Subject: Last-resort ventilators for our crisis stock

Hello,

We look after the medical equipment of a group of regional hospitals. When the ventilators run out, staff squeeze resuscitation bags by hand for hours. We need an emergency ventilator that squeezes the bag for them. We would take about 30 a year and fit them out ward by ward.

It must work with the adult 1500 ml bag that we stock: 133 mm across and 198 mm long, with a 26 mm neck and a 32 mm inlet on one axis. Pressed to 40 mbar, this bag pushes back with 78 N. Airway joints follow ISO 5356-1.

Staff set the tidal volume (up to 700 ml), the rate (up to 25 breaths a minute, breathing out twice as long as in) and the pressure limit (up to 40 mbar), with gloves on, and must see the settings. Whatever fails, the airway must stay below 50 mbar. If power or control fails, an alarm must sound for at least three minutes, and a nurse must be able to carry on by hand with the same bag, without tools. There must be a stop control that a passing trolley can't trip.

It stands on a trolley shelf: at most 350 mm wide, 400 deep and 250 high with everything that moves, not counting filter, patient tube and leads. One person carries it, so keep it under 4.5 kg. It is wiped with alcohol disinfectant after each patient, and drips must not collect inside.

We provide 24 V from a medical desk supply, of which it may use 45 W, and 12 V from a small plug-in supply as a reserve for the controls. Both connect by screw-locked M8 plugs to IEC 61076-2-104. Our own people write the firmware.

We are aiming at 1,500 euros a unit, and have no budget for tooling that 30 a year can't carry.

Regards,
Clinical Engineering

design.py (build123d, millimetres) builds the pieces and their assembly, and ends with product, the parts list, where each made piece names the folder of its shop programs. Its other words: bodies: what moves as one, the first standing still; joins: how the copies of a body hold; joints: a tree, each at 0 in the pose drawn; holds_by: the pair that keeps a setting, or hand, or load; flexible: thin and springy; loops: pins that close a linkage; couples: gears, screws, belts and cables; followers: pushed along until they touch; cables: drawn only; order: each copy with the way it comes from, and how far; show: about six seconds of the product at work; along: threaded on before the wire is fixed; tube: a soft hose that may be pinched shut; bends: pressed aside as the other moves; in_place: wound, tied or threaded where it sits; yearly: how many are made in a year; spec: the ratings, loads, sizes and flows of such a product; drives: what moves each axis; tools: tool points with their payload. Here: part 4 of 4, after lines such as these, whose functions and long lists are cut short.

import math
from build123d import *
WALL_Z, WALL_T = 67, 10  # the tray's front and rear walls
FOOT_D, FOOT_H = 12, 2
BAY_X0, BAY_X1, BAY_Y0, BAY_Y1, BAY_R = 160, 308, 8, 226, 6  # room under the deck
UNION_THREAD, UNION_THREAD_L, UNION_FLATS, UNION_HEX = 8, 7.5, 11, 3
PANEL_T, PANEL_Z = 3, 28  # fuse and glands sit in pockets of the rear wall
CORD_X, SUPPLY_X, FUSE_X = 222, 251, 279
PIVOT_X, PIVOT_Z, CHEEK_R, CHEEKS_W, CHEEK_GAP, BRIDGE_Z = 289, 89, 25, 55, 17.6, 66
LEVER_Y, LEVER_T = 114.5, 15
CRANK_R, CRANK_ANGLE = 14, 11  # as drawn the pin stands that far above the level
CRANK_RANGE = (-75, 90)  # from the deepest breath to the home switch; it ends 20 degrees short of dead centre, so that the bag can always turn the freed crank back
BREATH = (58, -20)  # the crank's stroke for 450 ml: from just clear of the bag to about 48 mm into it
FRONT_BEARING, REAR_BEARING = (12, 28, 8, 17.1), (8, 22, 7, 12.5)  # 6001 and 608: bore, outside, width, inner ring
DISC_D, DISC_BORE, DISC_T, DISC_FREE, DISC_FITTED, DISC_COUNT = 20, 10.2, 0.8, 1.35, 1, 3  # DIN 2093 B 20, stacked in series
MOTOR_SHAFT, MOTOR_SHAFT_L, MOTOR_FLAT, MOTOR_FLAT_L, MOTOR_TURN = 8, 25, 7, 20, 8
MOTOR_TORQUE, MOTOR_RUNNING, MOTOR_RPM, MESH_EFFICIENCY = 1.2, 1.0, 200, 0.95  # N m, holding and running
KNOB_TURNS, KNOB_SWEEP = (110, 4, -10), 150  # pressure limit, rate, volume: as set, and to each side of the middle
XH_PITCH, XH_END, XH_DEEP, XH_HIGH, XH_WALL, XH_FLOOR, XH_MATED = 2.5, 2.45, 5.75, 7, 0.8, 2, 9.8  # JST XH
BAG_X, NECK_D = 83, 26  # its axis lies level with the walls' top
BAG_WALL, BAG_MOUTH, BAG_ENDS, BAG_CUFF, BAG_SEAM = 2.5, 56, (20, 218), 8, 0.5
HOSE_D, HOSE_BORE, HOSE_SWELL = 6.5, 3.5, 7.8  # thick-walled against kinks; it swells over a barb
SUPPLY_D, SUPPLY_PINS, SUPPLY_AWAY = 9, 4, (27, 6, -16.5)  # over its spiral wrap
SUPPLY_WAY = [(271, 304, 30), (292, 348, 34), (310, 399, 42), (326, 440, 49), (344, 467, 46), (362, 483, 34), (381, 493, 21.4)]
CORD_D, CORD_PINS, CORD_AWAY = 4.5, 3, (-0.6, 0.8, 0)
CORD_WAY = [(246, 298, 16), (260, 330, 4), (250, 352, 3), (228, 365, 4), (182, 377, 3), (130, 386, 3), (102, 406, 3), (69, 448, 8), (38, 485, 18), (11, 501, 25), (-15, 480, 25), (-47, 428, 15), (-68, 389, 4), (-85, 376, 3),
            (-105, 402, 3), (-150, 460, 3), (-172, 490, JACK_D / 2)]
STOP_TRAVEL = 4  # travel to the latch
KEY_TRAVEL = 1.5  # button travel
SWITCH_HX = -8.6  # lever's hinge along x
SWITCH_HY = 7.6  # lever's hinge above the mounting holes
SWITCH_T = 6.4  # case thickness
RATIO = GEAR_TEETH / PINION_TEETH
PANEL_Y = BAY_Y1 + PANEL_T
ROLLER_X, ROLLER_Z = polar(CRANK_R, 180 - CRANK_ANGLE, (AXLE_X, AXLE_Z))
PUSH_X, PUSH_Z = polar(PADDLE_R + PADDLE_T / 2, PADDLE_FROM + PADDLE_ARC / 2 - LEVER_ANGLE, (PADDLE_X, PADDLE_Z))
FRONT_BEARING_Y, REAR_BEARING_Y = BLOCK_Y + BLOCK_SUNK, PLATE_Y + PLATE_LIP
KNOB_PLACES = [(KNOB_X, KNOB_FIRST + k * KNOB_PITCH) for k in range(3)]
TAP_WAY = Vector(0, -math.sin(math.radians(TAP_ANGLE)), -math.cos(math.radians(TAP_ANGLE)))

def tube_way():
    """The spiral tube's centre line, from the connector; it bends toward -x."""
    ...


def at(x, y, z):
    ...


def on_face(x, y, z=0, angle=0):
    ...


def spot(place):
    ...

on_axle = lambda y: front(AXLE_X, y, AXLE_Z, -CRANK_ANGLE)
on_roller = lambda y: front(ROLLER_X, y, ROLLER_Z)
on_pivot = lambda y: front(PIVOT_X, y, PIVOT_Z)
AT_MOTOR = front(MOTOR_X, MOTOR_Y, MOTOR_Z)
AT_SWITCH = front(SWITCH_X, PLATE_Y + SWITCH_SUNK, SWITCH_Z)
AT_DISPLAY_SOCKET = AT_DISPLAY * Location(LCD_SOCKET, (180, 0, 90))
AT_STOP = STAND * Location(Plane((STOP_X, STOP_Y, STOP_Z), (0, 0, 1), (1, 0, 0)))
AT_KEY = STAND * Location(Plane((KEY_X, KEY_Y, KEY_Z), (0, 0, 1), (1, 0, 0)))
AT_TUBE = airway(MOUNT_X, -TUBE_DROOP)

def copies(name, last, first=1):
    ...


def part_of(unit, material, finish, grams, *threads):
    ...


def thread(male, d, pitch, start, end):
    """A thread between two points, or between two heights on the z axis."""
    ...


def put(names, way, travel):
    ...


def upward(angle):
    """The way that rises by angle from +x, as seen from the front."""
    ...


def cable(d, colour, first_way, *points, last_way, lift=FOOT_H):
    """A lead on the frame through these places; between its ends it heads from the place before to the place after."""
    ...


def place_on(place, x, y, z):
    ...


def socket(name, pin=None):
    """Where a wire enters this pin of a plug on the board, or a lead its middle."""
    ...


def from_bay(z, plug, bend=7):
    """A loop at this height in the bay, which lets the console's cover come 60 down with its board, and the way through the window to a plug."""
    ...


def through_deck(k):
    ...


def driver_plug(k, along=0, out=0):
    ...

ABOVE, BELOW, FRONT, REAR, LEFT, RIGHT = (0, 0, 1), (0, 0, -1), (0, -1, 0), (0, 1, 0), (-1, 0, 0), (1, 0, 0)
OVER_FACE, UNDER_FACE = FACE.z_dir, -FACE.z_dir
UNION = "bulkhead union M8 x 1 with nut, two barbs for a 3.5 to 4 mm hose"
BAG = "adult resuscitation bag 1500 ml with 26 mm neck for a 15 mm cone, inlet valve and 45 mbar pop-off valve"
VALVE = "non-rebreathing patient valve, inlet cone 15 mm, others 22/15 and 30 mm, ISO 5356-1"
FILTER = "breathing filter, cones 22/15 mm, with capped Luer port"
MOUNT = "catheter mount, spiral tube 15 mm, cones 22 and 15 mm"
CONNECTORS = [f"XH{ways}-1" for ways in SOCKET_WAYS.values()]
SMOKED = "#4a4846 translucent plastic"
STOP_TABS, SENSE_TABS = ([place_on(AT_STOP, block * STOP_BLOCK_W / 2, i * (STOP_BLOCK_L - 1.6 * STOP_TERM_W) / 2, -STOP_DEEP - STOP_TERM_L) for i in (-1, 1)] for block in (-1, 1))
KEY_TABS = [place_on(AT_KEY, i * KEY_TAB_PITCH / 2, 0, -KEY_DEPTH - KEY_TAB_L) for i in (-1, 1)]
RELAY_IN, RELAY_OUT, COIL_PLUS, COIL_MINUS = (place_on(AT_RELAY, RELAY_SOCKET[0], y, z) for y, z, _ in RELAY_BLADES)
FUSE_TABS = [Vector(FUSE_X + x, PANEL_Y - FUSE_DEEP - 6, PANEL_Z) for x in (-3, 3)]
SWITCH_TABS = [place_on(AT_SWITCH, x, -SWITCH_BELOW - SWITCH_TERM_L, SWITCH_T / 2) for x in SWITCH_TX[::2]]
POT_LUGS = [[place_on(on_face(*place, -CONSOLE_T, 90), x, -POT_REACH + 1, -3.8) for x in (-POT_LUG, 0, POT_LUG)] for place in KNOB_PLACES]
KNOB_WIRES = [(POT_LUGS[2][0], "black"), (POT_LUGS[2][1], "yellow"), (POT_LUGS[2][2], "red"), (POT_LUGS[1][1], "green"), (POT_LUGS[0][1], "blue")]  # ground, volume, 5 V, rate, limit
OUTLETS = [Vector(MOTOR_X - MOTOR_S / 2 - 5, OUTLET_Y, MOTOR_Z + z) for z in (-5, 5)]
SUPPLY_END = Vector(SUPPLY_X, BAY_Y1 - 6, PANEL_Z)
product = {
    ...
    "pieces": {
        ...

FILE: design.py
        "Inlet flap": part_of(BAG, "silicone", "blue rubber", 0.7),
        "Relief valve": part_of(BAG, "acetal (POM)", "#1b1b1d plastic", 1.7),
        "Airway relief valve": part_of("pressure relief valve for breathing systems, 45 mbar, 13 mm spigot", "acetal (POM)", "#1b1b1d plastic", 4),
        "Patient valve": part_of(VALVE, "polysulphone", SMOKED, 28),
        "Patient valve cap": part_of(VALVE, "polysulphone", SMOKED, 15),
        "Patient valve lip": part_of(VALVE, "silicone", "#39447e rubber", 2),
        "Filter": part_of(FILTER, "PP", "#5262d2 translucent plastic", 26),
        "Filter pack": part_of(FILTER, "glass fibre paper", "white", 6),
        "Filter cap": part_of(FILTER, "PP", "white plastic", 0.6),
        "Tube connector": part_of(MOUNT, "PC", "clear", 5),
        "Spiral tube": part_of(MOUNT, "soft PVC", "clear", 3),
        "Tube spiral": part_of(MOUNT, "PVC", "#3c4f86 plastic", 1.4),
        "Tube cuff": part_of(MOUNT, "ABS", "white plastic", 3),
        "Pressure hose": {**part_of("silicone hose 3.5 x 6.5, 220 long", "silicone", "#b4b98c rubber", 6), "tube": HOSE_D, "flexible": True},
        "Sensor hose": {**part_of("silicone hose 3.5 x 6.5, 180 long", "silicone", "#b4b98c rubber", 5), "tube": HOSE_D, "flexible": True},
        "Hose union": part_of(UNION, "nickel brass", "nickel", 7, thread(True, UNION_THREAD, 1, 0, -UNION_THREAD_L)),
        "Hose union nut": part_of(UNION, "nickel brass", "nickel", 1.4, thread(False, UNION_THREAD, 1, 0, UNION_HEX)),
        "Front inner ring": {"bought": "BEARING 6001"},
        "Front outer ring": {"bought": "BEARING 6001"},
        "Rear inner ring": {"bought": "BEARING 608"},
        "Rear outer ring": {"bought": "BEARING 608"},
        "Roller": part_of("sintered bronze bush 10 x 14 x 16", "sintered bronze SINT-A50, oil-soaked", "bronze", 8),
        "Pivot bush": part_of("flanged plain bush 16 x 18 x 6, flange 24, plastic", "filled pa6 with solid lubricant", "white plastic", 0.75),
        "Pivot circlip": part_of("shaft circlip DIN 471 16 x 1, groove 15.2 x 1.1", "spring steel", "blackened spring steel", 0.76),
        "Shaft circlip": {**part_of("shaft circlip DIN 471 8 x 0.8, groove 7.6 x 0.9", "spring steel", "blackened spring steel", 0.24), "flexible": True},
        "Spring pin": {**part_of("slotted spring pin ISO 8752 3 x 24, heavy duty, 6.32 kN", "spring steel", "oiled spring steel", 0.8), "flexible": True},
        "Disc spring": part_of(f"disc spring DIN 2093 B, 20 x 10.2 x 0.8, {DISC_FREE} high when free, 748 N", "spring steel 51CrV4", "oiled spring steel", 1.46),
        "Flange nut": part_of("serrated flange nut M5, class 8, zinc plated, DIN 6923", "steel, class 8", "zinc steel", 2.1, thread(False, 5, 0.8, 0, 5)),
        "Crank screw": {"bought": "ISO4762 M6x30", "finish": "zinc steel"},  # set with medium threadlocker
        "Block screw": {"bought": "ISO10642 M5x40", "finish": "zinc steel"},  # 4 N m, with medium threadlocker: 4 kN, 85 MPa on the sleeve's tip
        "Ear screw": {"bought": "ISO4762 M5x20", "finish": "zinc steel"},  # 0.5 N m, after the block's two
        "Motor screw": {"bought": "ISO4762 M5x16", "finish": "zinc steel"},
        "Clamp screw": {"bought": "ISO4762 M5x16", "finish": "zinc steel"},
        "Console screw": {"bought": "ISO4762 M4x16"},
        "Sole screw": {"bought": "ISO4762 M4x20"},
        "Relay screw": {"bought": "ISO4762 M4x8"},
        "Guard screw": {"bought": "ISO4762 M4x8"},
        "Screw M3": {"bought": "ISO4762 M3x6"},
        "Display screw": {"bought": "ISO4762 M2.5x12", "finish": "stainless steel"},
        "Sensor screw": {"bought": "ISO4762 M3x8"},
        "Switch screw": {"bought": "ISO4762 M2x12"},
        "Cover screw": {"bought": "ISO10642 M3x8"},
        "Bay screw": {"bought": "ISO10642 M3x12"},
        "Pinion set screw": {"bought": "ISO4026 M3x6"},  # set with medium threadlocker
        "Sensor nut": {"bought": "ISO4032 M3"},
        "Spring washer": part_of("spring lock washer M4, DIN 127 B, 4.1 x 7.6 x 0.9", "spring steel", "zinc steel", 0.2),
        "Washer M2": {"bought": "ISO7089 M2"},
        "Washer M4": {"bought": "ISO7089 M4"},
        "Washer M5": {"bought": "ISO7089 M5", "finish": "zinc steel"},
        "Washer M6": {"bought": "ISO7089 M6", "finish": "zinc steel"},
        "Display insert": {"bought": "INSERT M2.5x4"},
        "Insert M3": {"bought": "INSERT M3x6"},
        "Sole insert": {"bought": "INSERT M4x5"},
        "Relay insert": {"bought": "INSERT M4x5"},
        "Console insert": {"bought": "INSERT M4x8"},
        "Guard insert": {"bought": "INSERT M4x8"},
        "Clamp insert": {"bought": "INSERT M5x8"},
        "Ear insert": {"bought": "INSERT M5x8"},
        "Dowel": {"bought": "ISO2338 4x10"},
        "Foot": {"bought": "FOOT 12x2"},
    },
    "bodies": {
        "frame": ["Base-1"],
        "crank": ["Crankshaft-1", "Gear-1", "Crank-1", *copies("Spring pin", 2), "Front inner ring-1", "Rear inner ring-1", "Shaft circlip-1", "Sleeve-1", "Washer M6-1", "Crank screw-1",
                  "Keeper washer-1"],  # it floats on the sleeve
        "rotor": ["Motor shaft-1", "Pinion-1", "Pinion collar-1", "Pinion set screw-1"],
        "roller": ["Roller-1"],
        "lever": ["Lever-1", *copies("Pivot bush", 2)],
        "switch lever": ["Home switch lever-1"],
        "stop head": ["Stop button head-1"],
        "silence cap": ["Silence button cap-1"],
        **{f"{name} knob": [f"Knob-{k}", f"Knob screw-{k}", f"Potentiometer shaft-{k}"] for k, name in enumerate(("limit", "rate", "volume"), 1)},
    },
    "joins": [
        *[[name, host, "press"] for names, host in (
            (copies("Insert M3", 6) + copies("Clamp insert", 2) + copies("Dowel", 2) + copies("Guard insert", 2) + ["Ear insert-1", "Pivot pin-1"], "Base-1"), (copies("Insert M3", 10, 7) + copies("Console insert", 4), "Console-1"), (copies("Insert M3", 14, 11) + ["Relay insert-1"], "Bay cover-1"),
            (copies("Insert M3", 18, 15), "Console cover-1"), (copies("Sole insert", 4) + ["Rear outer ring-1"], "Motor plate-1"), (["Front outer ring-1"], "Bearing block-1"),
            (["Front inner ring-1", "Rear inner ring-1", *copies("Spring pin", 2)], "Crankshaft-1"), (["Spring pin-1"], "Crank-1"), (["Spring pin-2"], "Gear-1"),
            (copies("Display insert", 2), "Display strap-1"), (copies("Display insert", 4, 3), "Display strap-2"), (copies("Pivot bush", 2), "Lever-1")) for name in names],
        *[[name, host, "glue"] for names, host in ((copies("Foot", 5), "Base-1"), (copies("Foot", 9, 6), "Bay cover-1"), (copies("Foot", 11, 10), "Console cover-1"), (["Clamp liner-1"], "Neck clamp-1")) for name in names],
        ["Pivot circlip-1", "Pivot pin-1", "snap"], ["Shaft circlip-1", "Crankshaft-1", "snap"], ["Grommet-1", "Base-1", "snap"],
        *[[name, "Controller board-1", "solder"] for name in ["Pressure sensor-1", *[f"Socket {copy}" for copy in CONNECTORS]]], ["Display backpack-1", "Display board-1", "solder"], ["Socket XH4-2", "Display backpack-1", "solder"],
        ["Bag-1", "Bag neck-1", "press"], ["Bag-1", "Inlet valve-1", "press"], ["Bag ring-1", "Bag-1", "clamp"], ["Spiral tube-1", "Tube connector-1", "glue"], ["Spiral tube-1", "Tube cuff-1", "glue"],
        ["Patient valve cap-1", "Bag neck-1", "press"], ["Adapter-1", "Patient valve-1", "press"], ["Airway relief valve-1", "Adapter-1", "press"], ["Filter-1", "Adapter-1", "press"], ["Tube connector-1", "Filter-1", "press"],
        ["Pressure hose-1", "Adapter-1", "press"], ["Pressure hose-1", "Hose union-1", "press"], ["Sensor hose-1", "Hose union-1", "press"], ["Sensor hose-1", "Pressure sensor-1", "press"],
    ],
    "joints": [
        {"name": "crank", "type": "hinge", "on": "frame", "moves": "crank", "at": spot(on_axle(FRONT_BEARING_Y + FRONT_BEARING[2] / 2)), "axis": REAR, "range": CRANK_RANGE},
        {"name": "motor", "type": "hinge", "on": "frame", "moves": "rotor", "at": spot(AT_MOTOR), "axis": REAR},
        {"name": "lever", "type": "hinge", "on": "frame", "moves": "lever", "at": spot(on_pivot(LEVER_Y)), "axis": REAR},
        {"name": "roller", "type": "hinge", "on": "crank", "moves": "roller", "at": spot(on_roller(LEVER_Y)), "axis": REAR},
        {"name": "home switch", "type": "hinge", "on": "frame", "moves": "switch lever", "at": spot(AT_SWITCH * Location((SWITCH_HX, SWITCH_HY, SWITCH_T / 2))), "axis": REAR, "range": [0, 10.5]},
        {"name": "stop", "type": "slide", "on": "frame", "moves": "stop head", "at": spot(AT_STOP), "axis": LEFT, "range": [0, STOP_TRAVEL]},  # it latches, and a twist frees it
        {"name": "silence", "type": "slide", "on": "frame", "moves": "silence cap", "at": spot(AT_KEY), "axis": LEFT, "range": [0, KEY_TRAVEL]},
        *[{"name": name, "type": "hinge", "on": "frame", "moves": f"{name} knob", "at": spot(on_face(*place)), "axis": list(UNDER_FACE), "range": [turn - KNOB_SWEEP, turn + KNOB_SWEEP], "holds_by": [f"Potentiometer shaft-{k}", f"Potentiometer-{k}"]}
          for k, (name, place, turn) in enumerate(zip(("limit", "rate", "volume"), KNOB_PLACES, KNOB_TURNS), 1)],
    ],
    "loops": [{"type": "slot", "between": ["lever", "roller"], "at": spot(on_roller(LEVER_Y)), "axis": REAR, "along": [ROLLER_X - PIVOT_X, 0, ROLLER_Z - PIVOT_Z]}],  # the roller rolls on the slot's flank
    "couples": [{"follows": "motor", "drive": "crank", "ratio": -RATIO, "between": ["Pinion-1", "Gear-1"]}],
    "followers": [{"joint": "home switch", "between": ["Home switch lever-1", "Gear-1"], "toward": -1}],
    "bends": [["Bag-1", "Lever-1"]],
    # The lever turns 0.2 degrees to one of the crank at most, so the worst breath asks 3.2 N m of it, 3.4 with friction: 90 N on the teeth, 23 MPa at their roots.
    # Against a blocked airway the pop-off valve opens at 3.8 N m, before the motor stalls. At the deepest place the ratio is still 0.08: the bag turns the freed crank with 0.5 to 1.3 N m, against 0.35 to 0.6 of friction.
    "drives": [{"joint": "crank", "by": ["Motor front-1", "Motor shaft-1"], "rated": round(MOTOR_RUNNING * RATIO * MESH_EFFICIENCY, 1), "peak": round(MOTOR_TORQUE * RATIO * MESH_EFFICIENCY, 1), "speed": round(6 * MOTOR_RPM / RATIO), "brake": False}],
    "tools": [{"on": "Lever-1", "at": spot(at(PUSH_X, LEVER_Y, PUSH_Z)), "payload_kg": 8}],

    # Rails: 24 V 4 A from a medical desk supply, by the wrapped lead to the fuse; from there straight to J1, and through the stop button and the relay to the driver, which draws 1.9 A at most.
    #        12 V 0.3 A from a plug-in supply, by the thin lead to J1. Either rail feeds U1 on the board, which makes 5 V 1 A; both are watched, and their returns meet at the driver.
    #        Without both, a 1.5 F capacitor sounds the 8 mA buzzer for four minutes.
    # Relay: its coil takes 24 V 50 mA from behind the stop button, and returns by one wire to J3 only while the heartbeat lasts. If controller, 5 V or that wire fails, it drops and the motor is free.
    # Stop button: one contact cuts driver and relay. The other lies between J3 and the driver's signal return; when it or its wire opens, or the heartbeat ends, the buzzer sounds without the controller.
    # Silence button: two wires to J3. A press mutes only the alarm that is sounding, and the next start arms it again; a stuck button or an open wire mutes nothing.
    # Motor (4 A a phase) and its encoder: each by its own lead to the driver. Driver: step, direction and alarm by the signal lead to J3. There is no brake and no fan.
    # Home switch: two wires to J4. Display: I2C lead to J2. Potentiometers: five wires to J5; they give 0.9 to 4.1 V, and an open wire reads outside that.
    # Pressure sensor and buzzer: on the board. The firmware is no part of this design.
    # Slack in the leads to driver and relay lets the bay's cover come 55 down with both wired
    "cables": [
        cable(SUPPLY_D, "black rubber", REAR, SUPPLY_END + Vector(0, 0, FOOT_H), *[(SUPPLY_X, PANEL_Y + y, PANEL_Z + FOOT_H) for y in (24, 30)], *SUPPLY_WAY, last_way=SUPPLY_AWAY, lift=0),
        cable(CORD_D, "black rubber", REAR, (CORD_X, BAY_Y1 - 6, PANEL_Z + FOOT_H), *[(CORD_X, PANEL_Y + y, PANEL_Z + FOOT_H) for y in (21, 27)], *CORD_WAY, last_way=CORD_AWAY, lift=0),
        cable(2.2, "red plastic", FRONT, SUPPLY_END + Vector(1.5, 0, 0), (254, 197, 26), (265, 186, 26), FUSE_TABS[0], last_way=REAR),
        cable(2.2, "red plastic", FRONT, FUSE_TABS[1], (287, 176, 20), (293, 150, 15), (286, 110, 14), (268, 76, 14), (257, 59, 14.5), STOP_TABS[0], last_way=ABOVE),
        cable(2.2, "red plastic", BELOW, STOP_TABS[1], (252, 45, 14.5), (252.5, 70, 14.5), (254, 90, 13), (274, 102, 16), (274, 117, 16), (255, 129, 13), (253, 162, 13), (244, 178, 14), RELAY_IN, last_way=LEFT),
        cable(2.2, "red plastic", RIGHT, RELAY_OUT, (250, 185, 17), (270, 172, 20), (272, 157, 23), driver_plug(2, 12.5), last_way=LEFT),
        cable(1.3, "red plastic", RIGHT, RELAY_IN, (233, 183, 11), (236, 189, 9), (232, 194, 9.5), COIL_PLUS, last_way=LEFT),
        cable(1.3, "blue plastic", RIGHT, COIL_MINUS, (243, 188, 23), (252, 166, 29), (252, 140, 34), (253, 75, 34), (250, 57, 35), *from_bay(33, socket("driver", 5), 13), last_way=BELOW),
        cable(2.2, "black plastic", FRONT, SUPPLY_END - Vector(1.5, 0, 0), (252, 198, 14), (274, 176, 13), (279, 155, 18), driver_plug(2, 7.5), last_way=LEFT),
        cable(6, "black rubber", LEFT, OUTLETS[0], (231, 219, 89), (215, 201, 76), *through_deck(0), (216, 195, 42), (232, 191, 34), (270, 179, 33), (290, 156, 28), driver_plug(2, -5, 8), driver_plug(2, -5), last_way=LEFT),
        cable(5, "black rubber", LEFT, OUTLETS[1], (230, 219, 94), (209, 199, 76), *through_deck(1), (209, 191, 43), (224, 183, 36), (262, 172, 38), (286, 150, 37), (290, 122, 32), driver_plug(1, 0, 10), driver_plug(1), last_way=LEFT),
        cable(4, "grey plastic", RIGHT, driver_plug(0), (270, 66.5, 25), (260, 57, 27), (247, 55, 27), *from_bay(27, socket("driver", 2.5), 10), last_way=BELOW),
        cable(1.6, "red plastic", FRONT, (CORD_X - 1, BAY_Y1 - 6, PANEL_Z), (234, 203, 13), (268, 186, 8), (285, 150, 8), (276, 85, 8), (258, 54, 7.5), *from_bay(7.5, socket("supply", 1)), last_way=BELOW),
        cable(1.6, "black plastic", FRONT, (CORD_X + 1, BAY_Y1 - 6, PANEL_Z), (237, 205, 14), (272, 184, 10), (283, 157, 15), driver_plug(2, 7.5), last_way=LEFT),
        cable(1.6, "black plastic", RIGHT, driver_plug(2, 7.5), (271, 140, 15), (269, 110, 9.5), (267, 75, 9.5), (257, 54, 9.3), *from_bay(9.3, socket("supply", 2)), last_way=BELOW),
        cable(1.6, "orange plastic", FRONT, FUSE_TABS[1], (290, 177, 17), (296, 150, 11), (284, 95, 11), (258, 54, 11), *from_bay(11, socket("supply", 3)), last_way=BELOW),
        cable(1.3, "black plastic", ABOVE, SENSE_TABS[0], (257, 56, 40), (269, 69, 41), (278, 86, 41), (278, 106, 40), (270, 114, 37), (263, 106, 34), (270, 95, 29), (268, 87, 25), driver_plug(0, 9.5), last_way=LEFT),
        cable(1.3, "yellow plastic", LEFT, SENSE_TABS[1], (243, 42, 33), *from_bay(34.5, socket("driver", 6), 13), last_way=BELOW),
        *[cable(1.3, "white plastic", LEFT, tab, (278, 93, 31 + 3 * k), (263, 83, 38 + 1.5 * k), (254, 63, 39.5 + 1.5 * k), (244, 53, 38 + 1.5 * k), *from_bay(36 + 1.5 * k, socket("driver", 7 + k), 13), last_way=BELOW) for k, tab in enumerate(KEY_TABS)],
        *[cable(1.3, "black plastic", BELOW, tab, (tab.X - 6, 175 - 2 * k, 63), (210, 178 - 2 * k, 66), (208 + 3 * k, 185, 69), *through_deck(2 + k), (204 + 3 * k, 178, 44), *[(202 + 3 * k, y, 42) for y in (166, 130)],
                (222 + 2 * k, 80, 42), (224 + 2 * k, 59, 42), *from_bay(39 + 1.5 * k, socket("home", 1 + k)), last_way=BELOW) for k, tab in enumerate(SWITCH_TABS)],
        # Display and knobs hang on loops under the console's top, long enough to be plugged in beside it
        cable(3, "grey plastic", UNDER_FACE, place_on(AT_DISPLAY_SOCKET, 0, 0, XH_MATED), (177, -15, 27), (192, -13, 44), (216, -15, 52), (227, -18, 42), (217, -22, 32), (202, -21, 30), socket("display"), last_way=BELOW),
        *[cable(1.2, f"{colour} plastic", ABOVE, socket("knobs", pin), *[(x, 1.3 * pin - 11.5, z) for x, z in ((252, 36), (222, 39), (215, 46), (222, 53), (232, 53), (260, 53), (272, 52))], lug + Vector(0, 18, 3), lug + Vector(0, 7, -3), lug, last_way=OVER_FACE)
          for pin, (lug, colour) in enumerate(KNOB_WIRES, 1)],
        *[cable(1.2, f"{colour} plastic", UNDER_FACE, upper[k], (upper[k] + lower[k]) / 2 + UNDER_FACE * 6 + Vector(aside, 0, 0), lower[k], last_way=OVER_FACE)
          for lower, upper in zip(POT_LUGS, POT_LUGS[1:]) for k, aside, colour in ((0, 3, "black"), (2, -3, "red"))],
    ],
    "order": [
        put("Base-1", ABOVE, 30),
        put(copies("Insert M3", 6), BELOW, 15), put(copies("Clamp insert", 2) + ["Ear insert-1"] + copies("Guard insert", 2) + copies("Dowel", 2), ABOVE, 15), put("Grommet-1", ABOVE, 15),
        {"group": "drive", "steps": [
            put("Motor plate-1", ABOVE, 30), put(copies("Sole insert", 4), ABOVE, 12),
            put(["Home switch-1", "Home switch lever-1", "Home switch terminals-1"], LEFT, 30), put("Nut plate-1", LEFT, 30), put(copies("Washer M2", 2), REAR, 12), put(copies("Switch screw", 2), REAR, 20),
            {"group": "motor", "steps": [
                put(["Motor front-1", "Motor stator-1", "Motor rear-1", "Motor outlet-1", "Motor shaft-1"], ABOVE, 30),
                {"group": "pinion", "steps": [put("Pinion-1", ABOVE, 20), put("Pinion collar-1", REAR, 12)]}, put("@pinion", FRONT, 30), put("Pinion set screw-1", upward(90 + MOTOR_TURN), 12)]},
            put("@motor", REAR, 70), put(copies("Motor screw", 4), REAR, 75), put(copies("Flange nut", 4), FRONT, 25),
            {"group": "gear", "steps": [put("Crankshaft-1", ABOVE, 20), put("Gear-1", REAR, 40), put("Spring pin-2", upward(90 - CRANK_ANGLE), 30)]},
            put("@gear", FRONT, 40), put(["Rear inner ring-1", "Rear outer ring-1"], REAR, 20), put("Shaft circlip-1", REAR, 10),
            put("Bearing block-1", FRONT, 40), put(["Front inner ring-1", "Front outer ring-1"], FRONT, 30), put("Crank-1", FRONT, 25), put("Spring pin-1", upward(90 - CRANK_ANGLE), 30)]},
        put("@drive", ABOVE, 90), put(copies("Barrel nut", 2), FRONT, 30),
        {"group": "hold-down", "steps": [
            put("Pressure plate-1", BELOW, 10), *[put([f"Disc spring-{k}", f"Disc spring-{k + DISC_COUNT}"], BELOW, 10) for k in range(DISC_COUNT, 0, -1)], put(copies("Dowel sleeve", 2), BELOW, 40)]},
        put("@hold-down", BELOW, 80), put(copies("Block screw", 2), BELOW, 90), put("Washer M5-3", ABOVE, 15), put("Ear screw-1", ABOVE, 25),
        put(copies("Backing strip", 2), BELOW, 60), put(copies("Washer M4", 8, 5), BELOW, 60), put(copies("Spring washer", 4), BELOW, 60), put(copies("Sole screw", 4), BELOW, 70),
        put(["Fuse holder-1", "Supply gland-1", "Cord gland-1"], REAR, 45), put(["Fuse holder nut-1", "Supply gland nut-1", "Cord gland nut-1"], FRONT, 35),
        {"group": "console", "steps": [
            put("Console-1", ABOVE, 30), put(copies("Console insert", 4), REAR, 15), put(copies("Insert M3", 10, 7), BELOW, 15),
            *[{"group": f"strap {k}", "steps": [put(f"Display strap-{k}", OVER_FACE, 10), put(copies("Display insert", 2 * k, 2 * k - 1), OVER_FACE, 10)]} for k in (1, 2)],
            {"group": "display", "steps": [
                put(["Display board-1", "Display bezel-1", "Display screen-1", "Display chips-1"], OVER_FACE, 20), put("Display backpack-1", UNDER_FACE, 15), put(["Socket XH4-2", "Plug XH4-2"], UNDER_FACE, 15), put("@strap 1", LEFT, 15)]},
            {"put": ["@display"], "path": [list(UNDER_FACE * 4), [7, 0, 0], list(UNDER_FACE * 4), [0, 0, -60]]}, put(copies("Display screw", 2), OVER_FACE, 20),
            *[{"put": [f"Potentiometer-{k}", f"Potentiometer shaft-{k}"], "path": [list(UNDER_FACE * 16), [-12, 0, 0], [0, 0, -60]]} for k in (3, 2, 1)],
            {"put": ["@strap 2"], "path": [list(UNDER_FACE * 6), [0, 0, -60]]}, put(copies("Display screw", 4, 3), OVER_FACE, 20),
            put(copies("Potentiometer nut", 3), OVER_FACE, 20), *[put([f"Knob-{k}", f"Knob screw-{k}"], OVER_FACE, 20) for k in (1, 2, 3)]]},
        put("@console", FRONT, 30), put(copies("Washer M4", 4), REAR, 12), put(copies("Console screw", 4), REAR, 25),
        put(["Stop button-1", "Stop button head-1"], RIGHT, 45), put("Stop button nut-1", LEFT, 12), put("Stop button contacts-1", LEFT, 12),
        put(["Silence button-1", "Silence button cap-1"], RIGHT, 30), put("Silence button nut-1", LEFT, 25), {"put": ["Hose union-1"], "path": [[-28, 0, 0], [0, 0, 70]]}, put("Hose union nut-1", RIGHT, 15),
        {"group": "bag", "steps": [put(["Bag-1", "Bag neck-1", "Inlet valve-1", "Inlet flap-1", "Relief valve-1"], ABOVE, 30), put("Bag ring-1", FRONT, 40)]}, put("@bag", ABOVE, 90),
        {"group": "clamp", "steps": [put("Neck clamp-1", ABOVE, 20), put("Clamp liner-1", BELOW, 20)]}, put("@clamp", ABOVE, 30), put(copies("Washer M5", 2), ABOVE, 15), put(copies("Clamp screw", 2), ABOVE, 25),
        {"group": "lever", "steps": [put("Lever-1", ABOVE, 20), put("Pivot bush-1", FRONT, 12), put("Pivot bush-2", REAR, 12)]},
        put("@lever", ABOVE, 90), put("Pivot pin-1", FRONT, 70), put("Pivot circlip-1", REAR, 10),
        {"group": "crank pin", "steps": [put("Crank screw-1", ABOVE, 15), *[put(name, REAR, 40) for name in ("Washer M6-1", "Sleeve-1", "Keeper washer-1", "Roller-1")]]}, put("@crank pin", FRONT, 40),
        put("Gear cover-1", ABOVE, 100), put(copies("Guard screw", 2), ABOVE, 25),
        {"group": "controller", "steps": [
            put("Console cover-1", ABOVE, 20), put(copies("Insert M3", 18, 15), ABOVE, 15),
            {"group": "board", "steps": [
                put("Controller board-1", ABOVE, 15), put("Pressure sensor-1", ABOVE, 15), put(copies("Sensor screw", 2), ABOVE, 15), put(copies("Sensor nut", 2), BELOW, 10),
                *[put([f"Socket {copy}", f"Plug {copy}"], ABOVE, 15) for copy in CONNECTORS]]},
            put("@board", ABOVE, 15), put(copies("Screw M3", 4), ABOVE, 15)]},
        put("@controller", BELOW, 30),
        put(["Patient valve-1", "Patient valve cap-1", "Patient valve lip-1"], FRONT, 30), put("Adapter-1", LEFT, 30), put("Airway relief valve-1", -TAP_WAY, 15),
        put(["Filter-1", "Filter pack-1", "Filter cap-1"], LEFT, 30), put(["Tube connector-1", "Spiral tube-1", "Tube spiral-1", "Tube cuff-1"], LEFT, 30),
        {"put": ["Pressure hose-1", "Sensor hose-1"], "in_place": "threaded"}, put(copies("Cover screw", 4), BELOW, 15),
        {"group": "driver", "steps": [
            put("Bay cover-1", ABOVE, 20), put(copies("Insert M3", 14, 11) + ["Relay insert-1"], ABOVE, 15), put(["Driver-1", *copies("Driver signal plug", 2), "Driver power plug-1"], ABOVE, 20), put(copies("Screw M3", 8, 5), ABOVE, 40),
            put(["Relay-1", "Relay socket-1"], ABOVE, 20), put("Washer M4-9", ABOVE, 20), put("Relay screw-1", ABOVE, 25)]},
        put("@driver", BELOW, 55), put(copies("Bay screw", 6), BELOW, 20), put(copies("Foot", 11), BELOW, 10),
        put(["Supply jack-1", "Cord jack-1"], ABOVE, 20),
    ],
    "show": [
        {"move": {"crank": CRANK_RANGE[1]}, "seconds": 0.8}, {"light": True, "seconds": 0.2}, {"move": {"crank": BREATH[0], "rate": 120, "limit": 110}, "seconds": 0.6},
        *[{"move": {"crank": BREATH[1]}, "seconds": 0.7}, {"move": {"crank": BREATH[0]}, "seconds": 1.3}] * 2, {"move": {"crank": 0}, "seconds": 0.5},
    ],
    "spec": {
        "grams": 3970,
        "volts": 24, "watts": 45,
        "work": [{"drive": "crank", "by": "motor", "out": "lever", "travel": 27, "newtons": 16100, "rated": round(1000 * MOTOR_RUNNING * RATIO * MESH_EFFICIENCY)}],  # 20 mm clear of the bag to 77 mm into it
        "loads": [{"on": "Lever-1", "newtons": 78, "way": ABOVE, "at": spot(at(PUSH_X, LEVER_Y, PUSH_Z))}],
        "flows": [{"of": "air", "bar": 0.04, "in": spot(at(BAG_X, BAG_ENDS[0] + 20, WALL_Z)), "out": spot(AT_TUBE * Location(tube_way() @ 1)), "bore": 8}],
    },
}
